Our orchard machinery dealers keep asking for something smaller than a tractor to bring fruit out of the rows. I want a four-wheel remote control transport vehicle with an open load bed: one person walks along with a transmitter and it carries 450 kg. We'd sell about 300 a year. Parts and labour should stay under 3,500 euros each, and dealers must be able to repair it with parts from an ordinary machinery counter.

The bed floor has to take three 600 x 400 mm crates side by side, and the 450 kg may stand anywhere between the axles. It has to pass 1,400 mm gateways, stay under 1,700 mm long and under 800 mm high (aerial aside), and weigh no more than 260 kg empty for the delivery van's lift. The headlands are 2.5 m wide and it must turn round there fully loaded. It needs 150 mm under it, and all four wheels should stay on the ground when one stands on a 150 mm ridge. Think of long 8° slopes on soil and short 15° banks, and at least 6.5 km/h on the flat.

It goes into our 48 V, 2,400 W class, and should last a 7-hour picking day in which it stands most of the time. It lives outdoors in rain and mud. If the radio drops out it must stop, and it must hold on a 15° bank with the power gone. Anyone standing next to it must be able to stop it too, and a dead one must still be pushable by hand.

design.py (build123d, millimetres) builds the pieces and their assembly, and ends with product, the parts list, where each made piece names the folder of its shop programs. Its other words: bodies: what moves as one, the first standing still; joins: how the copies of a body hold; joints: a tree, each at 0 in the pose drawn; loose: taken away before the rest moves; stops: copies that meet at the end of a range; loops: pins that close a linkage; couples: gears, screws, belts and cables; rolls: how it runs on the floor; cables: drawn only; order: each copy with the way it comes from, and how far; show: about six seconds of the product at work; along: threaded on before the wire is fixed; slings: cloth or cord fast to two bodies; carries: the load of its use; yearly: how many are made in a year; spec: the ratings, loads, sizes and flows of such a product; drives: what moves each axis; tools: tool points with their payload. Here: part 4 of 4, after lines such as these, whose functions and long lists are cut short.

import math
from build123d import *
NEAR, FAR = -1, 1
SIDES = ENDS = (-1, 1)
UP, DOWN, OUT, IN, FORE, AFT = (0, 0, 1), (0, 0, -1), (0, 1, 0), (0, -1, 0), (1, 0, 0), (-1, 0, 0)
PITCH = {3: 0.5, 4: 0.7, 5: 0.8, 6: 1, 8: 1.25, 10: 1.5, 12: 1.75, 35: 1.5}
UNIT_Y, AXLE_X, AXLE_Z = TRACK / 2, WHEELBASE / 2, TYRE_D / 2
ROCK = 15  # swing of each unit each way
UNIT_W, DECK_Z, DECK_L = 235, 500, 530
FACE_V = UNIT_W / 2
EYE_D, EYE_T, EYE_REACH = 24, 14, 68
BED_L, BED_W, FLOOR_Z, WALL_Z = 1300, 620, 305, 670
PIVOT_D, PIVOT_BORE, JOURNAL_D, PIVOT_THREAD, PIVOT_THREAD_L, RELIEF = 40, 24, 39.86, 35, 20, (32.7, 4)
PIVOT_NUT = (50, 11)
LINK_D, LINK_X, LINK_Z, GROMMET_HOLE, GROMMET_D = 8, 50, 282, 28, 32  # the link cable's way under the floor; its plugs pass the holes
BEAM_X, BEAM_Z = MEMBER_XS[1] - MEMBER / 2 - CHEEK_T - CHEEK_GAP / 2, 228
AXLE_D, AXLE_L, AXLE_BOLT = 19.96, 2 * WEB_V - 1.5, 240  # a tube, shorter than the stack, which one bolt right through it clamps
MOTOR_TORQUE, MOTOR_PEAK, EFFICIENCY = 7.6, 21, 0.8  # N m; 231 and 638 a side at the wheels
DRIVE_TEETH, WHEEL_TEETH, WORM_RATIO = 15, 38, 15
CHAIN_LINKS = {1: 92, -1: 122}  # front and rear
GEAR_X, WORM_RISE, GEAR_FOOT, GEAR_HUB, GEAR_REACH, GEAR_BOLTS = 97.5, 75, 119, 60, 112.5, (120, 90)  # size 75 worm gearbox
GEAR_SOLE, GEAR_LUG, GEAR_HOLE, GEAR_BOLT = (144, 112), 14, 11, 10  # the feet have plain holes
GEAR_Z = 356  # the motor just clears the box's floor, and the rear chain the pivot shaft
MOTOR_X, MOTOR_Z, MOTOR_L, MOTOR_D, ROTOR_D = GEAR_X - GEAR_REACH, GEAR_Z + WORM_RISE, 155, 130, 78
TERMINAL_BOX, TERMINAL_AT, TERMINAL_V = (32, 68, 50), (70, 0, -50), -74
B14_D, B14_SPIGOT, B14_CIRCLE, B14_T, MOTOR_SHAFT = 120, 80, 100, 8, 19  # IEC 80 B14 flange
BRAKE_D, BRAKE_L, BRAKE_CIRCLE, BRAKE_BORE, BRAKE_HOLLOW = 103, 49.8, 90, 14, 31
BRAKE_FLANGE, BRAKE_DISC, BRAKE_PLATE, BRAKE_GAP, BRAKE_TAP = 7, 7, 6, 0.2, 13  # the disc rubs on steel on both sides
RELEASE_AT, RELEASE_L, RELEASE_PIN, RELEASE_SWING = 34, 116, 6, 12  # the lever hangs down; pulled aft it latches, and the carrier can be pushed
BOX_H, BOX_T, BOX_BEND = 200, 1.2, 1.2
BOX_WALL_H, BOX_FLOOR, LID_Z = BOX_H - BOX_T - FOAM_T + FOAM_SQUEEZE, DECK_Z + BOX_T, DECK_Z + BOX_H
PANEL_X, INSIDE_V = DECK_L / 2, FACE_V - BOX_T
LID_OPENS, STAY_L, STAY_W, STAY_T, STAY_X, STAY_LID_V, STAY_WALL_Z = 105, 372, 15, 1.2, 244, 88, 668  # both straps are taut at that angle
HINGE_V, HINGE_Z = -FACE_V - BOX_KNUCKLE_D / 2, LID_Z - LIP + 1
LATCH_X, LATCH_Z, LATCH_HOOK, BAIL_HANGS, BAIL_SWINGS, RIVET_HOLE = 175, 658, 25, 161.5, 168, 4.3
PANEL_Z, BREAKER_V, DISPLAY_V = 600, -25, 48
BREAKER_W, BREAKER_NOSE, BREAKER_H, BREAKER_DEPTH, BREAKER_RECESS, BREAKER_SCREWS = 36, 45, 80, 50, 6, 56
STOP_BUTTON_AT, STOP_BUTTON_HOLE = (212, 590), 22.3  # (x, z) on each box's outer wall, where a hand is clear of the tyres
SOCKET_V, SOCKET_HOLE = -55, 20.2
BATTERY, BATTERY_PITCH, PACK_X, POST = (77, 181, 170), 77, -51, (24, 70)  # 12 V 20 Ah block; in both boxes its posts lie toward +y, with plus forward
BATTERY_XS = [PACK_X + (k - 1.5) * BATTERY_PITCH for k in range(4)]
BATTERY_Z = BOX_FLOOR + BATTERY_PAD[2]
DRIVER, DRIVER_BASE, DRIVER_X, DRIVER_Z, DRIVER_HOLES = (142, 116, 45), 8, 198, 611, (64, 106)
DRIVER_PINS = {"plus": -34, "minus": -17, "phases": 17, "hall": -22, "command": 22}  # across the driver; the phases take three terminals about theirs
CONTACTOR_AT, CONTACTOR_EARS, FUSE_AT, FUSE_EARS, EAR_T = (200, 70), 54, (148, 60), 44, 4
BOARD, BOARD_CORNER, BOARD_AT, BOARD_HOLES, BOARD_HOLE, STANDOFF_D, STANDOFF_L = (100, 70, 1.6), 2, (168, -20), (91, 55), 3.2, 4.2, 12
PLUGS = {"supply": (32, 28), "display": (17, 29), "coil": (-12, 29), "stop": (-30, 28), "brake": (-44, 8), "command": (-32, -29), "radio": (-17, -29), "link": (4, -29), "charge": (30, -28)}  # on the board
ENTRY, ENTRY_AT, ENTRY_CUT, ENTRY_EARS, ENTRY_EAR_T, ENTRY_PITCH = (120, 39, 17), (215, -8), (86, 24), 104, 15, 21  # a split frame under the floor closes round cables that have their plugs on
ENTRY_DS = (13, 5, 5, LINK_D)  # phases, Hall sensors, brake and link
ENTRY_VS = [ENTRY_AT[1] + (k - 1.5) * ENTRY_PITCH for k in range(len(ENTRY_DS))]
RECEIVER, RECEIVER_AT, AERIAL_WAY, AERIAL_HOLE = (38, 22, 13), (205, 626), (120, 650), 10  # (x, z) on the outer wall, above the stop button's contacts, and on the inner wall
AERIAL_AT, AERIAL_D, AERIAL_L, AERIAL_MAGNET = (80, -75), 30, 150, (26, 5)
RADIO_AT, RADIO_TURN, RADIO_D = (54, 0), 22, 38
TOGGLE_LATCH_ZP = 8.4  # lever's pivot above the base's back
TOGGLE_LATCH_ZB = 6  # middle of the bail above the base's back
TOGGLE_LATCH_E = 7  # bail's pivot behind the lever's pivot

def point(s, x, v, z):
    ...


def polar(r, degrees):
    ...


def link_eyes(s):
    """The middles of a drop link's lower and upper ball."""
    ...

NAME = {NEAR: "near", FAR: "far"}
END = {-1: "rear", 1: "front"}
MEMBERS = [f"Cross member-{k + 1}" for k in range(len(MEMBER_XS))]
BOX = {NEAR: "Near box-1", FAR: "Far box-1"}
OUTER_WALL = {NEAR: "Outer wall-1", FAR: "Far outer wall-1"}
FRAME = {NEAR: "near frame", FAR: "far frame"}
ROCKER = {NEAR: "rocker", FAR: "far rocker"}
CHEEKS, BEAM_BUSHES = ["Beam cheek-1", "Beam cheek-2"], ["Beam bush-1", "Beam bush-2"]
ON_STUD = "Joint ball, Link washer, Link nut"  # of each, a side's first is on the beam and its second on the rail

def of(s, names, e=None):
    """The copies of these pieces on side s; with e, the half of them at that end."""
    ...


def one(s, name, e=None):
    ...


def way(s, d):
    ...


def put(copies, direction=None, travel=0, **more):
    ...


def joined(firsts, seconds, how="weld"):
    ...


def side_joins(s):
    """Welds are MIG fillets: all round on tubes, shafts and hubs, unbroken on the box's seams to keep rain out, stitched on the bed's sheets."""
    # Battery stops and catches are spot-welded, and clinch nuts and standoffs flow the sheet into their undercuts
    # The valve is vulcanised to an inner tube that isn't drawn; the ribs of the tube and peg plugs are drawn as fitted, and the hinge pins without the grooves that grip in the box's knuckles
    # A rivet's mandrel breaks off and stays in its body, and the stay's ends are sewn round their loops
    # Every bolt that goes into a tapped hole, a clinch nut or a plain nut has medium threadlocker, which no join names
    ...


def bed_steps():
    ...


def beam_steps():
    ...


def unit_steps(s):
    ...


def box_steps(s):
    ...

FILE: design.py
def side_bodies(s):
    name = NAME[s]
    frame = of(s, "Inner rail, Outer rail, Rail end, Strut, Top rail, Cross tie, Gearbox plate, Pivot shaft, Pivot plate, Link stud, Stop peg, Peg plug, Cable tie, Thrust washer, End washer, Pivot nut, Cover, Cover screw, "
                  "Bearing inner ring, Axle sleeve, Axle, Axle spacer, Tensioner, Tensioner nut, Axle washer, Axle bolt, Axle nut, Gearbox case, Gearbox washer, Gearbox bolt, Gearbox nut, Motor stator, Motor bolt, "
                  "Brake flange, Brake plate, Brake body, Brake seal, Brake cap, Brake screw, Front chain, Rear chain, Inner wall, Vent, Box sleeve, Box screw, Box nut, Box knuckle, Hinge pin, Latch base, "
                  "Latch rivet, Rivet mandrel, Lid stay, Battery pad, Battery stop, Battery brace, Battery, Battery strap, Strap pad, End pad, Strap nut, Strap screw, Motor driver, Driver nut, Driver screw, "
                  "Breaker, Breaker gasket, Breaker rail, Breaker sleeve, Breaker washer, Breaker screw, Breaker nut, Display, Contactor, Fuse, Floor nut, Floor screw, Standoff, Control board, Board screw, "
                  "Cable entry, Entry nut, Entry screw, Stop button, Stop nut, Stop contacts")
    own = {NEAR: "Receiver, Aerial grommet", FAR: "Blind grommet, Charge socket, Socket insert, Socket pins, Socket nut, Socket cap"}[s]
    bodies = {FRAME[s]: [*frame, BOX[s], OUTER_WALL[s], *of(s, "Stay loop", -1), *of(s, ON_STUD, 1), *(f"{piece}-1" for piece in own.split(", "))],
              f"{name} link": of(s, "Drop link, Joint ring"), f"{name} release": of(s, "Brake lever"),
              f"{name} output": of(s, "Worm wheel, Output shaft, Wheel key, Sprocket key, Sprocket collar, Drive sprocket, Shaft cap, Cap bolt"),
              f"{name} rotor": of(s, "Motor rotor, Motor key, Worm, Brake key, Brake rotor"),
              f"{name} lid": of(s, "Lid, Lid knuckle, Catch, Lid liner") + of(s, "Stay loop", 1) + ["Aerial-1", "Aerial magnet-1"] * (s == NEAR)}
    for e in ENDS:
        bodies[f"{name} {END[e]} wheel"] = of(s, "Hub barrel, Hub flange, Tyre, Rim, Valve, Wheel sprocket, Rim bolt, Sprocket bolt, Bearing outer ring", e)
        bodies[f"{name} {END[e]} lever"], bodies[f"{name} {END[e]} bail"] = of(s, "Latch lever", e), of(s, "Latch bail", e)
    return bodies


def hinge(name, fixed, place, axis, **more):
    return {"name": name, "type": "hinge", "on": fixed, "moves": name, "at": place, "axis": list(axis), **more}


def side_joints(s):
    name, frame = NAME[s], FRAME[s]
    joints = [{**hinge(ROCKER[s], "bed", point(s, 0, 0, AXLE_Z), OUT, range=[-ROCK, ROCK], holds_by="load"), "moves": frame},  # it has no drive: the ground moves it
              {**hinge(f"{name} link", frame, link_eyes(s)[1], OUT), "type": "ball"},
              hinge(f"{name} release", frame, point(s, MOTOR_X - MOTOR_L - RELEASE_AT, 0, MOTOR_Z), OUT, range=[0, RELEASE_SWING], holds_by=of(s, "Brake lever, Brake body"))]
    joints += [hinge(f"{name} {END[e]} wheel", frame, point(s, e * AXLE_X, 0, AXLE_Z), OUT) for e in ENDS]
    joints += [hinge(f"{name} output", frame, point(s, GEAR_X, 0, GEAR_Z), OUT), hinge(f"{name} rotor", frame, point(s, MOTOR_X, 0, MOTOR_Z), FORE),
               hinge(f"{name} lid", frame, point(s, 0, HINGE_V, HINGE_Z), (s, 0, 0), range=[0, LID_OPENS], holds_by="hand")]
    for e in ENDS:
        lever = f"{name} {END[e]} lever"
        joints += [hinge(lever, frame, point(s, e * LATCH_X, FACE_V + TOGGLE_LATCH_ZP, LATCH_Z), (s, 0, 0), range=[0, 130], holds_by="hand"),
                   hinge(f"{name} {END[e]} bail", lever, point(s, e * LATCH_X, FACE_V + TOGGLE_LATCH_ZB, LATCH_Z - TOGGLE_LATCH_E), (s, 0, 0), range=[0, BAIL_SWINGS], after={f"{name} lid": LID_OPENS}, holds_by="hand")]
    return joints


def side_couples(s):
    name = NAME[s]
    return [{"follows": f"{name} output", "drive": f"{name} front wheel", "between": [one(s, "Drive sprocket", -1), one(s, "Wheel sprocket", 1)], "belt": one(s, "Front chain")},
            {"follows": f"{name} rear wheel", "drive": f"{name} output", "between": [one(s, "Wheel sprocket", -1), one(s, "Drive sprocket", 1)], "belt": one(s, "Rear chain")},
            {"follows": f"{name} rotor", "drive": f"{name} output", "ratio": WORM_RATIO, "between": of(s, "Worm, Worm wheel"), "unit": True}]


def cable(d, colour, corners):
    """A cable through corners (body, place), each rounded to a little over three diameters."""
    places = [Vector(*p) for _, p in corners]
    ways = [(b - a).normalized() for a, b in zip(places, places[1:])]
    through = [[corners[0][0], places[0], ways[0]]]
    for (body, _), place, before, after in zip(corners[1:], places[1:], ways, ways[1:]):
        back = 3.2 * d * math.tan(math.radians(before.get_angle(after) / 2))
        through += [[body, place - before * back, before], [body, place + after * back, after]] if back > 0.01 else [[body, place, after]]
    through.append([corners[-1][0], places[-1], ways[-1]])
    return {"d": d, "finish": f"{colour} rubber", "through": [[body, [round(c, 2) for c in p], [round(c, 3) for c in w]] for body, p, w in through]}


def on_frame(s, corners):
    return [(FRAME[s], point(s, *c)) for c in corners]


def plug(s, name, high):
    """From a plug on the control board straight up to that height."""
    x, v = BOARD_AT[0] + PLUGS[name][1], BOARD_AT[1] - s * PLUGS[name][0]
    return [(x, v, DECK_Z + STANDOFF_L + BOARD[2]), (x, v, high)]


def link_half(s):
    beside, x, v = (PIVOT_D + LINK_D) / 2, ENTRY_AT[0], ENTRY_VS[3]
    corners = [*plug(s, "link", 572), (x, v, 572), (x, v, 400), (195, 50, AXLE_Z), (beside, 50, AXLE_Z), (beside, -57, AXLE_Z), (beside, -82, 292), (beside, -115, 292)]
    return on_frame(s, corners) + [("bed", (LINK_X, s * 335, LINK_Z))]


def side_cables(s):
    """Each lead ends on the same terminal in both boxes. The drivers stand back to back, so the near one's terminals run the other way."""
    lead = lambda d, colour, *corners: cable(d, colour, on_frame(s, corners))
    post_z, post_v, half = BATTERY_Z + BATTERY[2] + 4, s * POST[1], POST[0] + 7
    fuse_z, stud_z, top, foot = BOX_FLOOR + 20, BOX_FLOOR + 58, PANEL_Z + BREAKER_H / 2, PANEL_Z - BREAKER_H / 2
    plus, minus, clamp_x = BREAKER_V + s * 9, BREAKER_V - s * 9, 240
    terminal_v, terminal_z, socket_v, socket_z = BOX_T - FACE_V + 30, DRIVER_Z - 59, BOX_T - FACE_V + 39, DRIVER_Z + 45
    (cx, cv), (fx, fv), (bx, bz), entry_x, (phase_v, hall_v, brake_v, _) = CONTACTOR_AT, FUSE_AT, STOP_BUTTON_AT, ENTRY_AT[0], ENTRY_VS
    motor_back, motor_front = (MOTOR_X + TERMINAL_AT[2] + e * TERMINAL_BOX[2] / 2 for e in ENDS)
    brake_x = MOTOR_X - MOTOR_L - BRAKE_L + 5
    to_motor = lambda v, x, z: [(entry_x, v, z), (x, TERMINAL_V, z), (motor_front, TERMINAL_V, z)]
    pin_x = {name: DRIVER_X + s * y for name, y in DRIVER_PINS.items()}
    via = {FAR: {"pack": [], "plus": [(pin_x["plus"], -45, terminal_z)], "minus": [(pin_x["minus"], minus, terminal_z)], "hall": [], "stop": plug(s, "stop", 635)},
           NEAR: {"pack": [(120, post_v, post_z)], "plus": [(175, -52, 570), (pin_x["plus"], -52, 570)], "minus": [(228, -35, 540), (pin_x["minus"], -70, terminal_z)], "hall": [(pin_x["hall"], -60, socket_z)],
                  "stop": [*plug(s, "stop", 530), (190, -44, 560), (190, -44, 635)]}}[s]
    cables = [lead(5, "red", (a + half, post_v, post_z), (b - half, post_v, post_z)) for a, b in zip(BATTERY_XS, BATTERY_XS[1:])] + [
        lead(5, "red", (BATTERY_XS[-1] + half, post_v, post_z), *via["pack"], (fx, fv + 10, post_z), (fx, fv + 10, fuse_z)),
        lead(5, "red", (fx, fv - 10, fuse_z), (fx, fv - 10, 672), (clamp_x, plus, 672), (clamp_x, plus, top)),
        lead(5, "black", (BATTERY_XS[0] - POST[0], post_v - s * 7, post_z), (BATTERY_XS[0] - POST[0], s * 35, post_z), (60, s * 35, 686), (clamp_x, minus, 686), (clamp_x, minus, top)),
        lead(5, "red", (clamp_x, plus, foot), (clamp_x, plus, 530), (clamp_x, 25, 530), (clamp_x, cv, stud_z - 4), (cx + 15, cv, stud_z - 4)),
        lead(5, "red", (cx - 10, cv, stud_z), (cx - 10, cv, 595), (164, -5, 595), *via["plus"], (pin_x["plus"], terminal_v, terminal_z)),
        lead(5, "black", (clamp_x, minus, foot), (clamp_x, minus, 540), *via["minus"], (pin_x["minus"], terminal_v, terminal_z)),
        lead(ENTRY_DS[0], "black", (pin_x["phases"], terminal_v, terminal_z), (entry_x, phase_v, terminal_z), *to_motor(phase_v, 150, MOTOR_Z - 5)),
        lead(ENTRY_DS[1], "grey", (pin_x["hall"], socket_v, socket_z), *via["hall"], (176, hall_v, socket_z), (176, hall_v, 548), (entry_x, hall_v, 548), *to_motor(hall_v, 170, MOTOR_Z + 18)),
        lead(ENTRY_DS[2], "black", *plug(s, "brake", 538), (entry_x, brake_v, 538), *to_motor(brake_v, 172, MOTOR_Z + 28)),
        lead(ENTRY_DS[2], "black", (motor_back, TERMINAL_V, MOTOR_Z + 20), (brake_x, TERMINAL_V, MOTOR_Z + 20), (brake_x, -47.5, MOTOR_Z + 20)),
        lead(4, "red", *plug(s, "supply", 543), (226, BREAKER_V, 543), (226, BREAKER_V, foot)),
        lead(4, "red", *plug(s, "display", PANEL_Z), (197, DISPLAY_V, PANEL_Z), (PANEL_X - 19, DISPLAY_V, PANEL_Z)),
        lead(4, "blue", *plug(s, "coil", 533), (cx, 30, 533), (cx, cv - 20, 533)),
        lead(4, "grey", *plug(s, "command", 680), (pin_x["command"], -55, 680), (pin_x["command"], -55, socket_z - 3), (pin_x["command"], socket_v, socket_z - 3)),
        lead(5, "yellow", *via["stop"], (bx + 5, FACE_V - 39, 635), (bx + 5, FACE_V - 39, bz + 13))]
    if s == NEAR:
        (rx, rz), rv, (ax, av), (wx, wz), gap_v = RECEIVER_AT, INSIDE_V - RECEIVER[2] / 2, AERIAL_AT, AERIAL_WAY, -FACE_V - 14
        on_lid = [("near lid", point(s, ax, v, LID_Z + 3)) for v in (av - AERIAL_D / 2, gap_v)]
        in_box = [(ax - 20, gap_v, wz), (wx, gap_v, wz), (wx, rv, wz), (rx, rv, wz), (rx, rv, rz + RECEIVER[1] / 2)]
        return cables + [lead(4, "white", *plug(s, "radio", rz), (139, rv, rz), (rx - RECEIVER[0] / 2, rv, rz)), cable(3, "black", on_lid + on_frame(s, in_box))]
    return cables + [lead(4, "orange", *plug(s, "charge", 548), (120, -100, 548), (-237, -100, 548), (-237, SOCKET_V, PANEL_Z), (BOX_T - PANEL_X + 13.5, SOCKET_V, PANEL_Z))]


def thread(d, start, end, male=False, pitch=None):
    return {"male": male, "d": d, "pitch": pitch or PITCH[d], "from": list(start), "to": list(end)}


def made(names, material, finish, **more):
    return {name: {"folder": name.lower().replace(" ", "_"), "material": material, "finish": finish, **more} for name in names.split(", ")}


def bought(names, what, finish=None, material=None, grams=None, **more):
    return {name: {"bought": what, **{k: v for k, v in (("finish", finish), ("material", material), ("grams", grams)) if v}, **more} for name in names.split(", ")}


ORANGE, GREY, ZINC, BLACK = "#e8590f paint", "#4f545b paint", "zinc steel", "black plastic"
S235, S355, DC01 = "mild steel S235", "structural steel S355", "steel DC01"
WHEEL = "wheel 4.00-10: chevron tyre with tube on a pressed steel rim, 4 bolts on 90, 250 kg"
GEARBOX = "worm gearbox NMRV075, 15:1, rated 280 N m at 500 rpm in and 200 N m at 1400, IEC 80 B14 input, hollow output 28, oil bath with lip seals"
MOTOR = "brushless traction motor, 130 frame, buried magnets, 48 V 1200 W from 1500 to 3000 rpm, 7.6 N m, 21 N m for 30 s, Hall sensors, thermistor, IEC 80 B14, rear shaft 14, IP54"
BRAKE = "spring-applied brake 8 N m, 48 V 25 W, bore 14, 103 x 49.8, with steel flange, seal ring, end cap and latching hand release with switch, IP54"
JOINT = "spherical plain bearing GEG15C, 15 x 30 x 16, PTFE lined, 62 kN"
LATCH = "toggle latch 75 x 25, wire bail, zinc steel, 750 N"
STOP = "low-profile emergency stop switch for a 22 mm hole, mushroom 40, 31 high, twist release, 2 NC, IP65"
AERIAL = "whip aerial 2.4 GHz on a magnet foot 30, with its lead and SMA plug"
RIVET = "blind rivet 4 x 6, dome, aluminium, grip 1 to 3"
CHARGE = "GX aviation connector, 20 mm panel socket, 4 pins, 250 V, 10 A"
TRANSMITTER = "radio control transmitter 2.4 GHz, 6 channels, two sticks and a stop switch, with its own cells"
REDUCTION = WORM_RATIO * WHEEL_TEETH / DRIVE_TEETH
WHEEL_TORQUE, WHEEL_PEAK = (int(torque * REDUCTION * EFFICIENCY) for torque in (MOTOR_TORQUE, MOTOR_PEAK))  # N m a side

product = {
    "name": "Radio-controlled four-wheel skid-steer carrier",
    "yearly": 300,
    "pieces": {
        **made("Bed wall, Sill, Wall top, Wall slope, Wall post, Stop plate, Stop peg", S235, ORANGE),
        **made("Bed floor, Cross member, Hanger, Inner rail, Outer rail, Rail end, Strut, Top rail, Cross tie, Gearbox plate, Pivot plate, Pivot housing, Pivot shaft, Beam cheek, Balance beam, Beam boss, Beam stud, Link stud", S355, ORANGE),
        **made("Drop link", S355, ZINC),
        **made("Pivot bush", "phosphor bronze", "bronze"),
        **made("Thrust washer, End washer, Axle sleeve, Axle spacer, Sprocket collar, Shaft cap, Battery strap", S235, ZINC),
        **made("Hub barrel, Hub flange", S355, "black paint"),
        **made("Axle", S355, "blackened steel"),
        **made("Output shaft", "steel C45", "blackened steel"),
        **made("Cover, Near box, Far box, Outer wall, Far outer wall, Inner wall, Battery stop, Battery brace, Lid", DC01, GREY),
        **made("Box knuckle, Lid knuckle", S235, GREY),
        **made("Battery pad, Stop pad", "rubber EPDM", "black rubber"),
        **made("Lid liner, Strap pad, End pad, Breaker gasket", "foam", "black rubber"),
        **made("Control board", "FR4", "green"),
        **bought("Tyre", WHEEL, "black rubber", "rubber NR", 4100),
        **bought("Rim", WHEEL, "#c9ccd0 paint", "steel", 2300),
        **bought("Valve", WHEEL, "black rubber", "rubber", 10),
        **bought("Bearing outer ring, Bearing inner ring", "BEARING 6204"),
        **bought("Wheel sprocket", "plate sprocket 08B-1, 38 teeth, bore 58, 4 holes on 90", "steel", "steel C45", 830),
        **bought("Drive sprocket", "sprocket 08B-1, 15 teeth hardened, bore 28, keyway 8", "steel", "steel C45", 276),
        **bought("Front chain", f"roller chain 08B-1, simplex, {CHAIN_LINKS[1]} pitches, with connecting link", "grey steel", "steel", 820),
        **bought("Rear chain", f"roller chain 08B-1, simplex, {CHAIN_LINKS[-1]} pitches, with connecting link", "grey steel", "steel", 1085),
        **bought("Tensioner", "chain adjuster eye bolt M8, eye 12.5", ZINC, ZINC, 58, threads=[thread(8, (20, 0, EYE_T / 2), (EYE_REACH, 0, EYE_T / 2), True)]),
        **bought("Gearbox case", GEARBOX, "#2f62a8 paint", "aluminium A380", 5100),
        **bought("Worm", GEARBOX, "steel", "hardened steel", 1150),
        **bought("Worm wheel", GEARBOX, "bronze", "bronze on an iron hub", 2750),
        **bought("Motor stator", MOTOR, "black paint", "aluminium", 4400, threads=[*(thread(6, (*polar(B14_CIRCLE / 2, a), 0), (*polar(B14_CIRCLE / 2, a), -12)) for a in range(45, 360, 90)),
                                                                                  *(thread(5, (*polar(BRAKE_CIRCLE / 2, a), -MOTOR_L), (*polar(BRAKE_CIRCLE / 2, a), BRAKE_TAP - MOTOR_L)) for a in range(0, 360, 120))]),
        **bought("Motor rotor", MOTOR, "steel", "steel", 2300),
        **bought("Brake flange", BRAKE, "grey steel", S235, 431),
        **bought("Brake body", BRAKE, ZINC, S235, 1008),
        **bought("Brake seal", BRAKE, "black rubber", "rubber NBR", 18),
        **bought("Brake cap", BRAKE, BLACK, "polyethylene", 3),
        **bought("Brake lever", BRAKE, ZINC, S235, 115),
        **bought("Brake plate", BRAKE, "grey steel", S235, 348),
        **bought("Brake rotor", BRAKE, "black", "steel hub, aluminium disc with linings", 144),
        **bought("Motor key", "parallel key DIN6885 A 6 x 6 x 28, steel C45", "bright steel", "steel C45", 7.5),
        **bought("Brake key", "parallel key DIN6885 A 5 x 5 x 16, steel C45", "bright steel", "steel C45", 3),
        **bought("Wheel key", "parallel key DIN6885 A 8 x 7 x 70, steel C45", "bright steel", "steel C45", 30),
        **bought("Sprocket key", "parallel key DIN6885 B 8 x 7 x 25, square ends, steel C45", "bright steel", "steel C45", 11),
        **bought("Joint ring", JOINT, "steel", "bearing steel", 19),
        **bought("Joint ball", JOINT, "chrome", "bearing steel", 31),
        **bought("Beam bush", "flanged composite bush 20 x 23 x 16.5, flange 30", "tin-plated steel", "mild steel strip with sintered bronze and PTFE lining", 15.82),
        **bought("Beam pin", "clevis pin ISO2341 B 20 x 80, 5 mm cross hole, zinc-plated", ZINC, "free-cutting steel", 221.95),
        **bought("Split pin", "opened split pin ISO1234 5 x 32, in 20 mm pin, zinc-plated steel", ZINC, "mild steel", 5.743, set=True),
        **bought("Pivot nut", "self-locking slotted nut M35 x 1.5, 50 x 11, zinc plated", ZINC, ZINC, 80, threads=[thread(PIVOT_THREAD, (0, 0, 0), (0, 0, PIVOT_NUT[1]))]),
        **bought("Axle bolt", f"hexagon bolt ISO4014 M12 x {AXLE_BOLT}, class 8.8, zinc plated", ZINC, "steel, class 8.8", 226, threads=[thread(12, (0, 0, 49 - AXLE_BOLT), (0, 0, -AXLE_BOLT), True)]),
        **bought("Gearbox nut", "serrated flange nut M10, class 8, zinc plated, DIN 6923", ZINC, "steel, class 8", 13.03, threads=[thread(GEAR_BOLT, (0, 0, 0), (0, 0, 10))]),
        **bought("Grommet", "slit push-in rubber grommet, bore 9, for a 28 mm hole in 4 mm plate", "black rubber", "rubber", 7, flexible=True),
        **bought("Aerial grommet, Blind grommet", "rubber grommet, blind, for a 10 mm hole, 10 x 7, 1.5 mm panel", "black rubber", "rubber", 0.72, flexible=True),
        **bought("Vent", "snap-in louvre vent for a 40 mm hole, 6 cm2 clear", BLACK, "pa66", 4),
        **bought("Cable entry", "split cable entry frame with 4 slit rubber inserts and gasket, for a cut-out 86 x 24, IP54", BLACK, "pa66", 75),
        **bought("Cable tie", "nylon cable tie, 4.8 wide", "white plastic", "pa66", 1.5, flexible=True),
        **bought("Box sleeve", "steel spacer sleeve for M6, 10 x 30", ZINC, ZINC, 10.4),
        **bought("Lid stay", f"polyester webbing 15 wide, {STAY_L} between its loops", "black", "webbing", 6, flexible=True),
        **bought("Stay loop", "weld-on strap loop for 15 mm webbing, wire 3", GREY, S235, 1.6),
        **bought("Tube plug", "tube end plug or cap, plug for tube 40 x 40 x 1-2.5", BLACK, "polyethylene", 9),
        **bought("Peg plug", "ribbed end plug for round tube 30 x 3-5", BLACK, "polyethylene", 3),
        **bought("Grease nipple", "grease nipple M6, DIN 71412 A, straight", ZINC, ZINC, 3.1, threads=[thread(6, (0, 0, -5.5), (0, 0, 0), True)]),
        **bought("Latch base", LATCH, GREY, ZINC, 8.9),
        **bought("Latch lever", LATCH, GREY, ZINC, 12.1),
        **bought("Latch bail", LATCH, GREY, ZINC, 5.7),
        **bought("Catch", "weld-on catch for toggle latch 75, bare steel", GREY, DC01, 3.5),
        **bought("Latch rivet", RIVET, "aluminium", "aluminium AlMg3.5", 0.29, set=True),
        **bought("Rivet mandrel", RIVET, ZINC, "mild steel", 0.29),
        **bought("Hinge pin", "grooved pin ISO8745 5 x 50, grooved over half its length, zinc plated", ZINC, "free-cutting steel", 7.7),
        **bought("Battery", "sealed lead-acid battery 12 V 20 Ah, 181 x 77 x 170", "#2f7d4f plastic", "ABS", 6100),
        **bought("Motor driver", "field-oriented brushless motor driver 48 V, 40 A from the pack, 40 A a phase and 100 A for 30 s, Hall and thermistor inputs, fault and speed outputs", "aluminium", "aluminium", 950),
        **bought("Breaker", "circuit breaker 2-pole C40 A 250 V DC", "white plastic", "PA6 V0", 220),
        **bought("Breaker rail", "top-hat rail EN 60715 TH 35-7.5, 72 long, two holes", ZINC, "galvanised steel", 26),
        **bought("Breaker sleeve", "spacer sleeve for M4, 8 x 52, aluminium", "aluminium", "aluminium", 4.8),
        **bought("Breaker screw", "cross-recessed pan screw DIN 7985, M4, 60 long, zinc plated", ZINC, ZINC, 5.5, threads=[thread(4, (0, 0, -20), (0, 0, -60), True)]),
        **bought("Breaker washer", "large or penny washer ISO7093 M4, 12 x 1, zinc steel", ZINC, ZINC, 0.8),
        **bought("Display", "snap-in battery charge display 48 V, 48 x 29", BLACK, "ABS", 22),
        **bought("Contactor", "sealed DC contactor 100 A, coil 48 V 5 W", BLACK, "PBT-GF30 V0", 190),
        **bought("Fuse", "fuse 60 A 80 V in a covered holder", BLACK, "PA6 V0", 35),
        **bought("Receiver", "radio control receiver 2.4 GHz, 6 channels on one pulse line, 5 V, failsafe", BLACK, "ABS", 10),
        **bought("Aerial", AERIAL, "black rubber", "steel and TPE", 32),
        **bought("Aerial magnet", AERIAL, "black", "ferrite magnet", 13),
        **bought("Stop button", STOP, "yellow plastic", "pa6", 14, threads=[thread(22, (0, 0, -13), (0, 0, -0.5), True, 1.5)]),
        **bought("Stop head", STOP, "red plastic", "pa6", 14),

        **bought("Stop nut", STOP, "grey plastic", "pa6", 4, threads=[thread(22, (0, 0, -8), (0, 0, -2), False, 1.5)]),
        **bought("Stop contacts", STOP, "grey plastic", "pa6", 28),
        **bought("Charge socket", CHARGE, "nickel", "zinc alloy, nickel plated", 14.9, threads=[thread(20, (0, 0, 0), (0, 0, 13), True, 1)]),
        **bought("Socket insert", CHARGE, BLACK, "phenolic", 2.4),
        **bought("Socket pins", CHARGE, "brass", "brass, silver plated", 1.98),
        **bought("Socket nut", CHARGE, "nickel", "brass, nickel plated", 2.4, threads=[thread(20, (0, 0, 2), (0, 0, 4), False, 1)]),
        **bought("Socket cap", "screw cap with seal for a GX 20 mm panel socket", "nickel", "zinc alloy, nickel plated", 11, threads=[thread(20, (0, 0, -8), (0, 0, 0), False, 1)]),
        **bought("Transmitter case", TRANSMITTER, "white plastic", "ABS", 480),
        **bought("Transmitter controls", TRANSMITTER, BLACK, "ABS", 70),
        **bought("Rim bolt", "ISO4017 M8x12"), **bought("Sprocket bolt", "ISO4017 M8x16"), **bought("Cap bolt", "ISO4017 M8x20"), **bought("Gearbox bolt", "ISO4017 M10x35"),
        **bought("Motor bolt", "ISO4017 M6x16"), **bought("Brake screw", "ISO4762 M5x60"), **bought("Box screw", "ISO4762 M6x40"), **bought("Strap screw", "ISO4762 M6x10"),
        **bought("Driver screw", "ISO4762 M4x12"), **bought("Entry screw", "ISO4762 M4x20"), **bought("Floor screw", "ISO7045 M4x8"), **bought("Board screw", "ISO7045 M3x6"),
        **bought("Cover screw", "TAPPING 4.2x13"), **bought("Tensioner nut", "ISO7040 M8"), **bought("Link nut", "ISO7040 M10"), **bought("Axle nut", "ISO7040 M12"), **bought("Breaker nut", "ISO4032 M4"),
        **bought("Beam washer", "ISO7089 M20"), **bought("Axle washer", "ISO7089 M12"), **bought("Link washer", "ISO7089 M10"), **bought("Gearbox washer", "ISO7089 M10"),
        **bought("Strap nut, Box nut", "CLINCH M6"), **bought("Floor nut, Driver nut, Entry nut", "CLINCH M4"), **bought("Standoff", "STANDOFF M3x12"),
    },
    "bodies": {
        "bed": ["Bed floor-1"],
        "beam": ["Balance beam-1", "Beam boss-1", "Beam stud-1", "Beam stud-2", *BEAM_BUSHES, *of(NEAR, ON_STUD, -1), *of(FAR, ON_STUD, -1)],
        **side_bodies(NEAR), **side_bodies(FAR),
        **{f"{NAME[s]} stop button": of(s, "Stop head") for s in SIDES},
        "transmitter": ["Transmitter case-1", "Transmitter controls-1"],
    },
    "joins": [*joined(["Bed floor-1"], MEMBERS + CHEEKS), [CHEEKS[1], MEMBERS[1], "weld"], *side_joins(NEAR), *side_joins(FAR),
              ["Balance beam-1", "Beam boss-1", "weld"], *joined(BEAM_BUSHES, ["Beam boss-1"], "press"), ["Aerial magnet-1", "Aerial-1", "glue"], ["Aerial magnet-1", "Lid-1", "magnet"],
              ["Socket insert-1", "Charge socket-1", "crimp"], ["Socket pins-1", "Socket insert-1", "press"],  # the socket comes assembled
              ["Receiver-1", "Outer wall-1", "glue"]],  # double-sided tape, not drawn
    "joints": [
        *side_joints(NEAR), *side_joints(FAR), hinge("beam", "bed", [BEAM_X, 0, BEAM_Z], FORE),
        *({"name": f"{NAME[s]} stop button", "type": "slide", "on": FRAME[s], "moves": f"{NAME[s]} stop button", "at": point(s, STOP_BUTTON_AT[0], FACE_V, STOP_BUTTON_AT[1]), "axis": way(s, IN), "range": [0, 5]} for s in SIDES),
        {"name": "transmitter", "type": "slide", "on": "near frame", "moves": "transmitter", "at": point(NEAR, *RADIO_AT, LID_Z), "axis": list(UP), "range": [0, 240], "loose": True},
    ],
    "loops": [{"between": [f"{NAME[s]} link", "beam"], "at": link_eyes(s)[0], "axis": list(OUT), "type": "ball"} for s in SIDES],
    "stops": [{"joint": ROCKER[s], "at": e * ROCK, "between": of(s, "Stop peg, Stop pad", e)} for s in SIDES for e in ENDS],
    "slings": [[stay, FRAME[s], f"{NAME[s]} lid"] for s in SIDES for stay in of(s, "Lid stay")],
    "couples": [*side_couples(NEAR), *side_couples(FAR)],
    # Each motor drives both wheels of its side, and they share this torque
    "drives": [{"joint": f"{NAME[s]} front wheel", "by": of(s, "Motor stator, Motor rotor"), "rated": WHEEL_TORQUE, "peak": WHEEL_PEAK, "speed": 474, "brake": True} for s in SIDES],
    "rolls": {"along": list(FORE), "wheels": [[f"{NAME[s]} {END[e]} wheel", one(s, "Tyre", e)] for s in SIDES for e in ENDS]},
    "tools": [{"on": "Bed floor-1", "at": [0, 0, FLOOR_Z], "payload_kg": 450}],
    "carries": [{"on": ["Bed floor-1"], "newtons": 4415}],
    # 48 V, 30 A, limited to 40 A by the driver: four blocks in series > 60 A fuse > 2-pole C40 breaker > contactor > motor driver > phase cable > motor.
    # 48 V, 0.7 A: breaker > control board (2 A fuse) > display, and > both stop buttons > brake coil (0.52 A) and contactor coil (0.1 A), each switched by the board.
    # The stop buttons also feed the driver's precharge, through 100 ohms on the board and the blue cable; the contactor closes once the board reads 90% there, and a welded one is seen.
    # 5 V, 0.1 A: the board's converter > its controller and the receiver. The driver feeds and reads the Hall sensors and the thermistor through the grey cable.
    # The driver is set to keep within the gearbox's rating: 100 A a phase up to 500 rpm, falling to 80 A at 900 rpm, the pack's 40 A beyond that, and 40 A a phase when it brakes.
    # The board sends speed, direction and enable to the driver, and reads its fault and speed lines and the switch on the brake's release. Its program is set to its side.
    # Each board tells the other that it is well. A tripped breaker, a driver's fault, a released brake, a charger's plug, the transmitter's stop switch or 0.5 s without pulses stops both sides:
    # the drivers slow down if they can, and the brakes close. Each stop button has one contact for each side, in series with the other's: pressed, the contactors open and the brakes close at once.
    # Charging, 3 A, breakers on: the socket (plus, minus and a pin that the plug bridges) > far board and link cable > a diode and a 4 A fuse on each board > that side's pack.
    # The link cable carries ground, the radio's pulses, both boards' health lines, both sides' stop loops and the charger's plus.
    "cables": [*side_cables(NEAR), *side_cables(FAR), cable(LINK_D, "black", link_half(NEAR) + link_half(FAR)[::-1])],
    "order": [*bed_steps(), *beam_steps(), *unit_steps(FAR), *unit_steps(NEAR), *box_steps(FAR), *box_steps(NEAR), put(["Aerial-1", "Aerial magnet-1"], UP, 50), put(["Transmitter case-1", "Transmitter controls-1"], UP, 50)],
    "show": [{"move": {"transmitter": 240}, "seconds": 0.5}, {"move": {"roll": 500, "rocker": 8}, "seconds": 1.1}, {"move": {"roll": 1000, "rocker": -8}, "seconds": 1.1},
             {"move": {"roll": 1200, "rocker": 0}, "seconds": 0.6}, {"move": {"roll": 0}, "seconds": 1.8}, {"move": {"near lid": LID_OPENS, "far lid": LID_OPENS}, "seconds": 1}],
    "spec": {"size": [1500, 1260, None], "grams": 201000, "volts": 48, "watts": 2400, "run_hours": 7,
             "loads": [{"on": "Bed floor-1", "newtons": 4415, "way": list(DOWN)}, *({"joint": f"{NAME[s]} front wheel", "newton_metres": WHEEL_TORQUE} for s in SIDES)]},
}
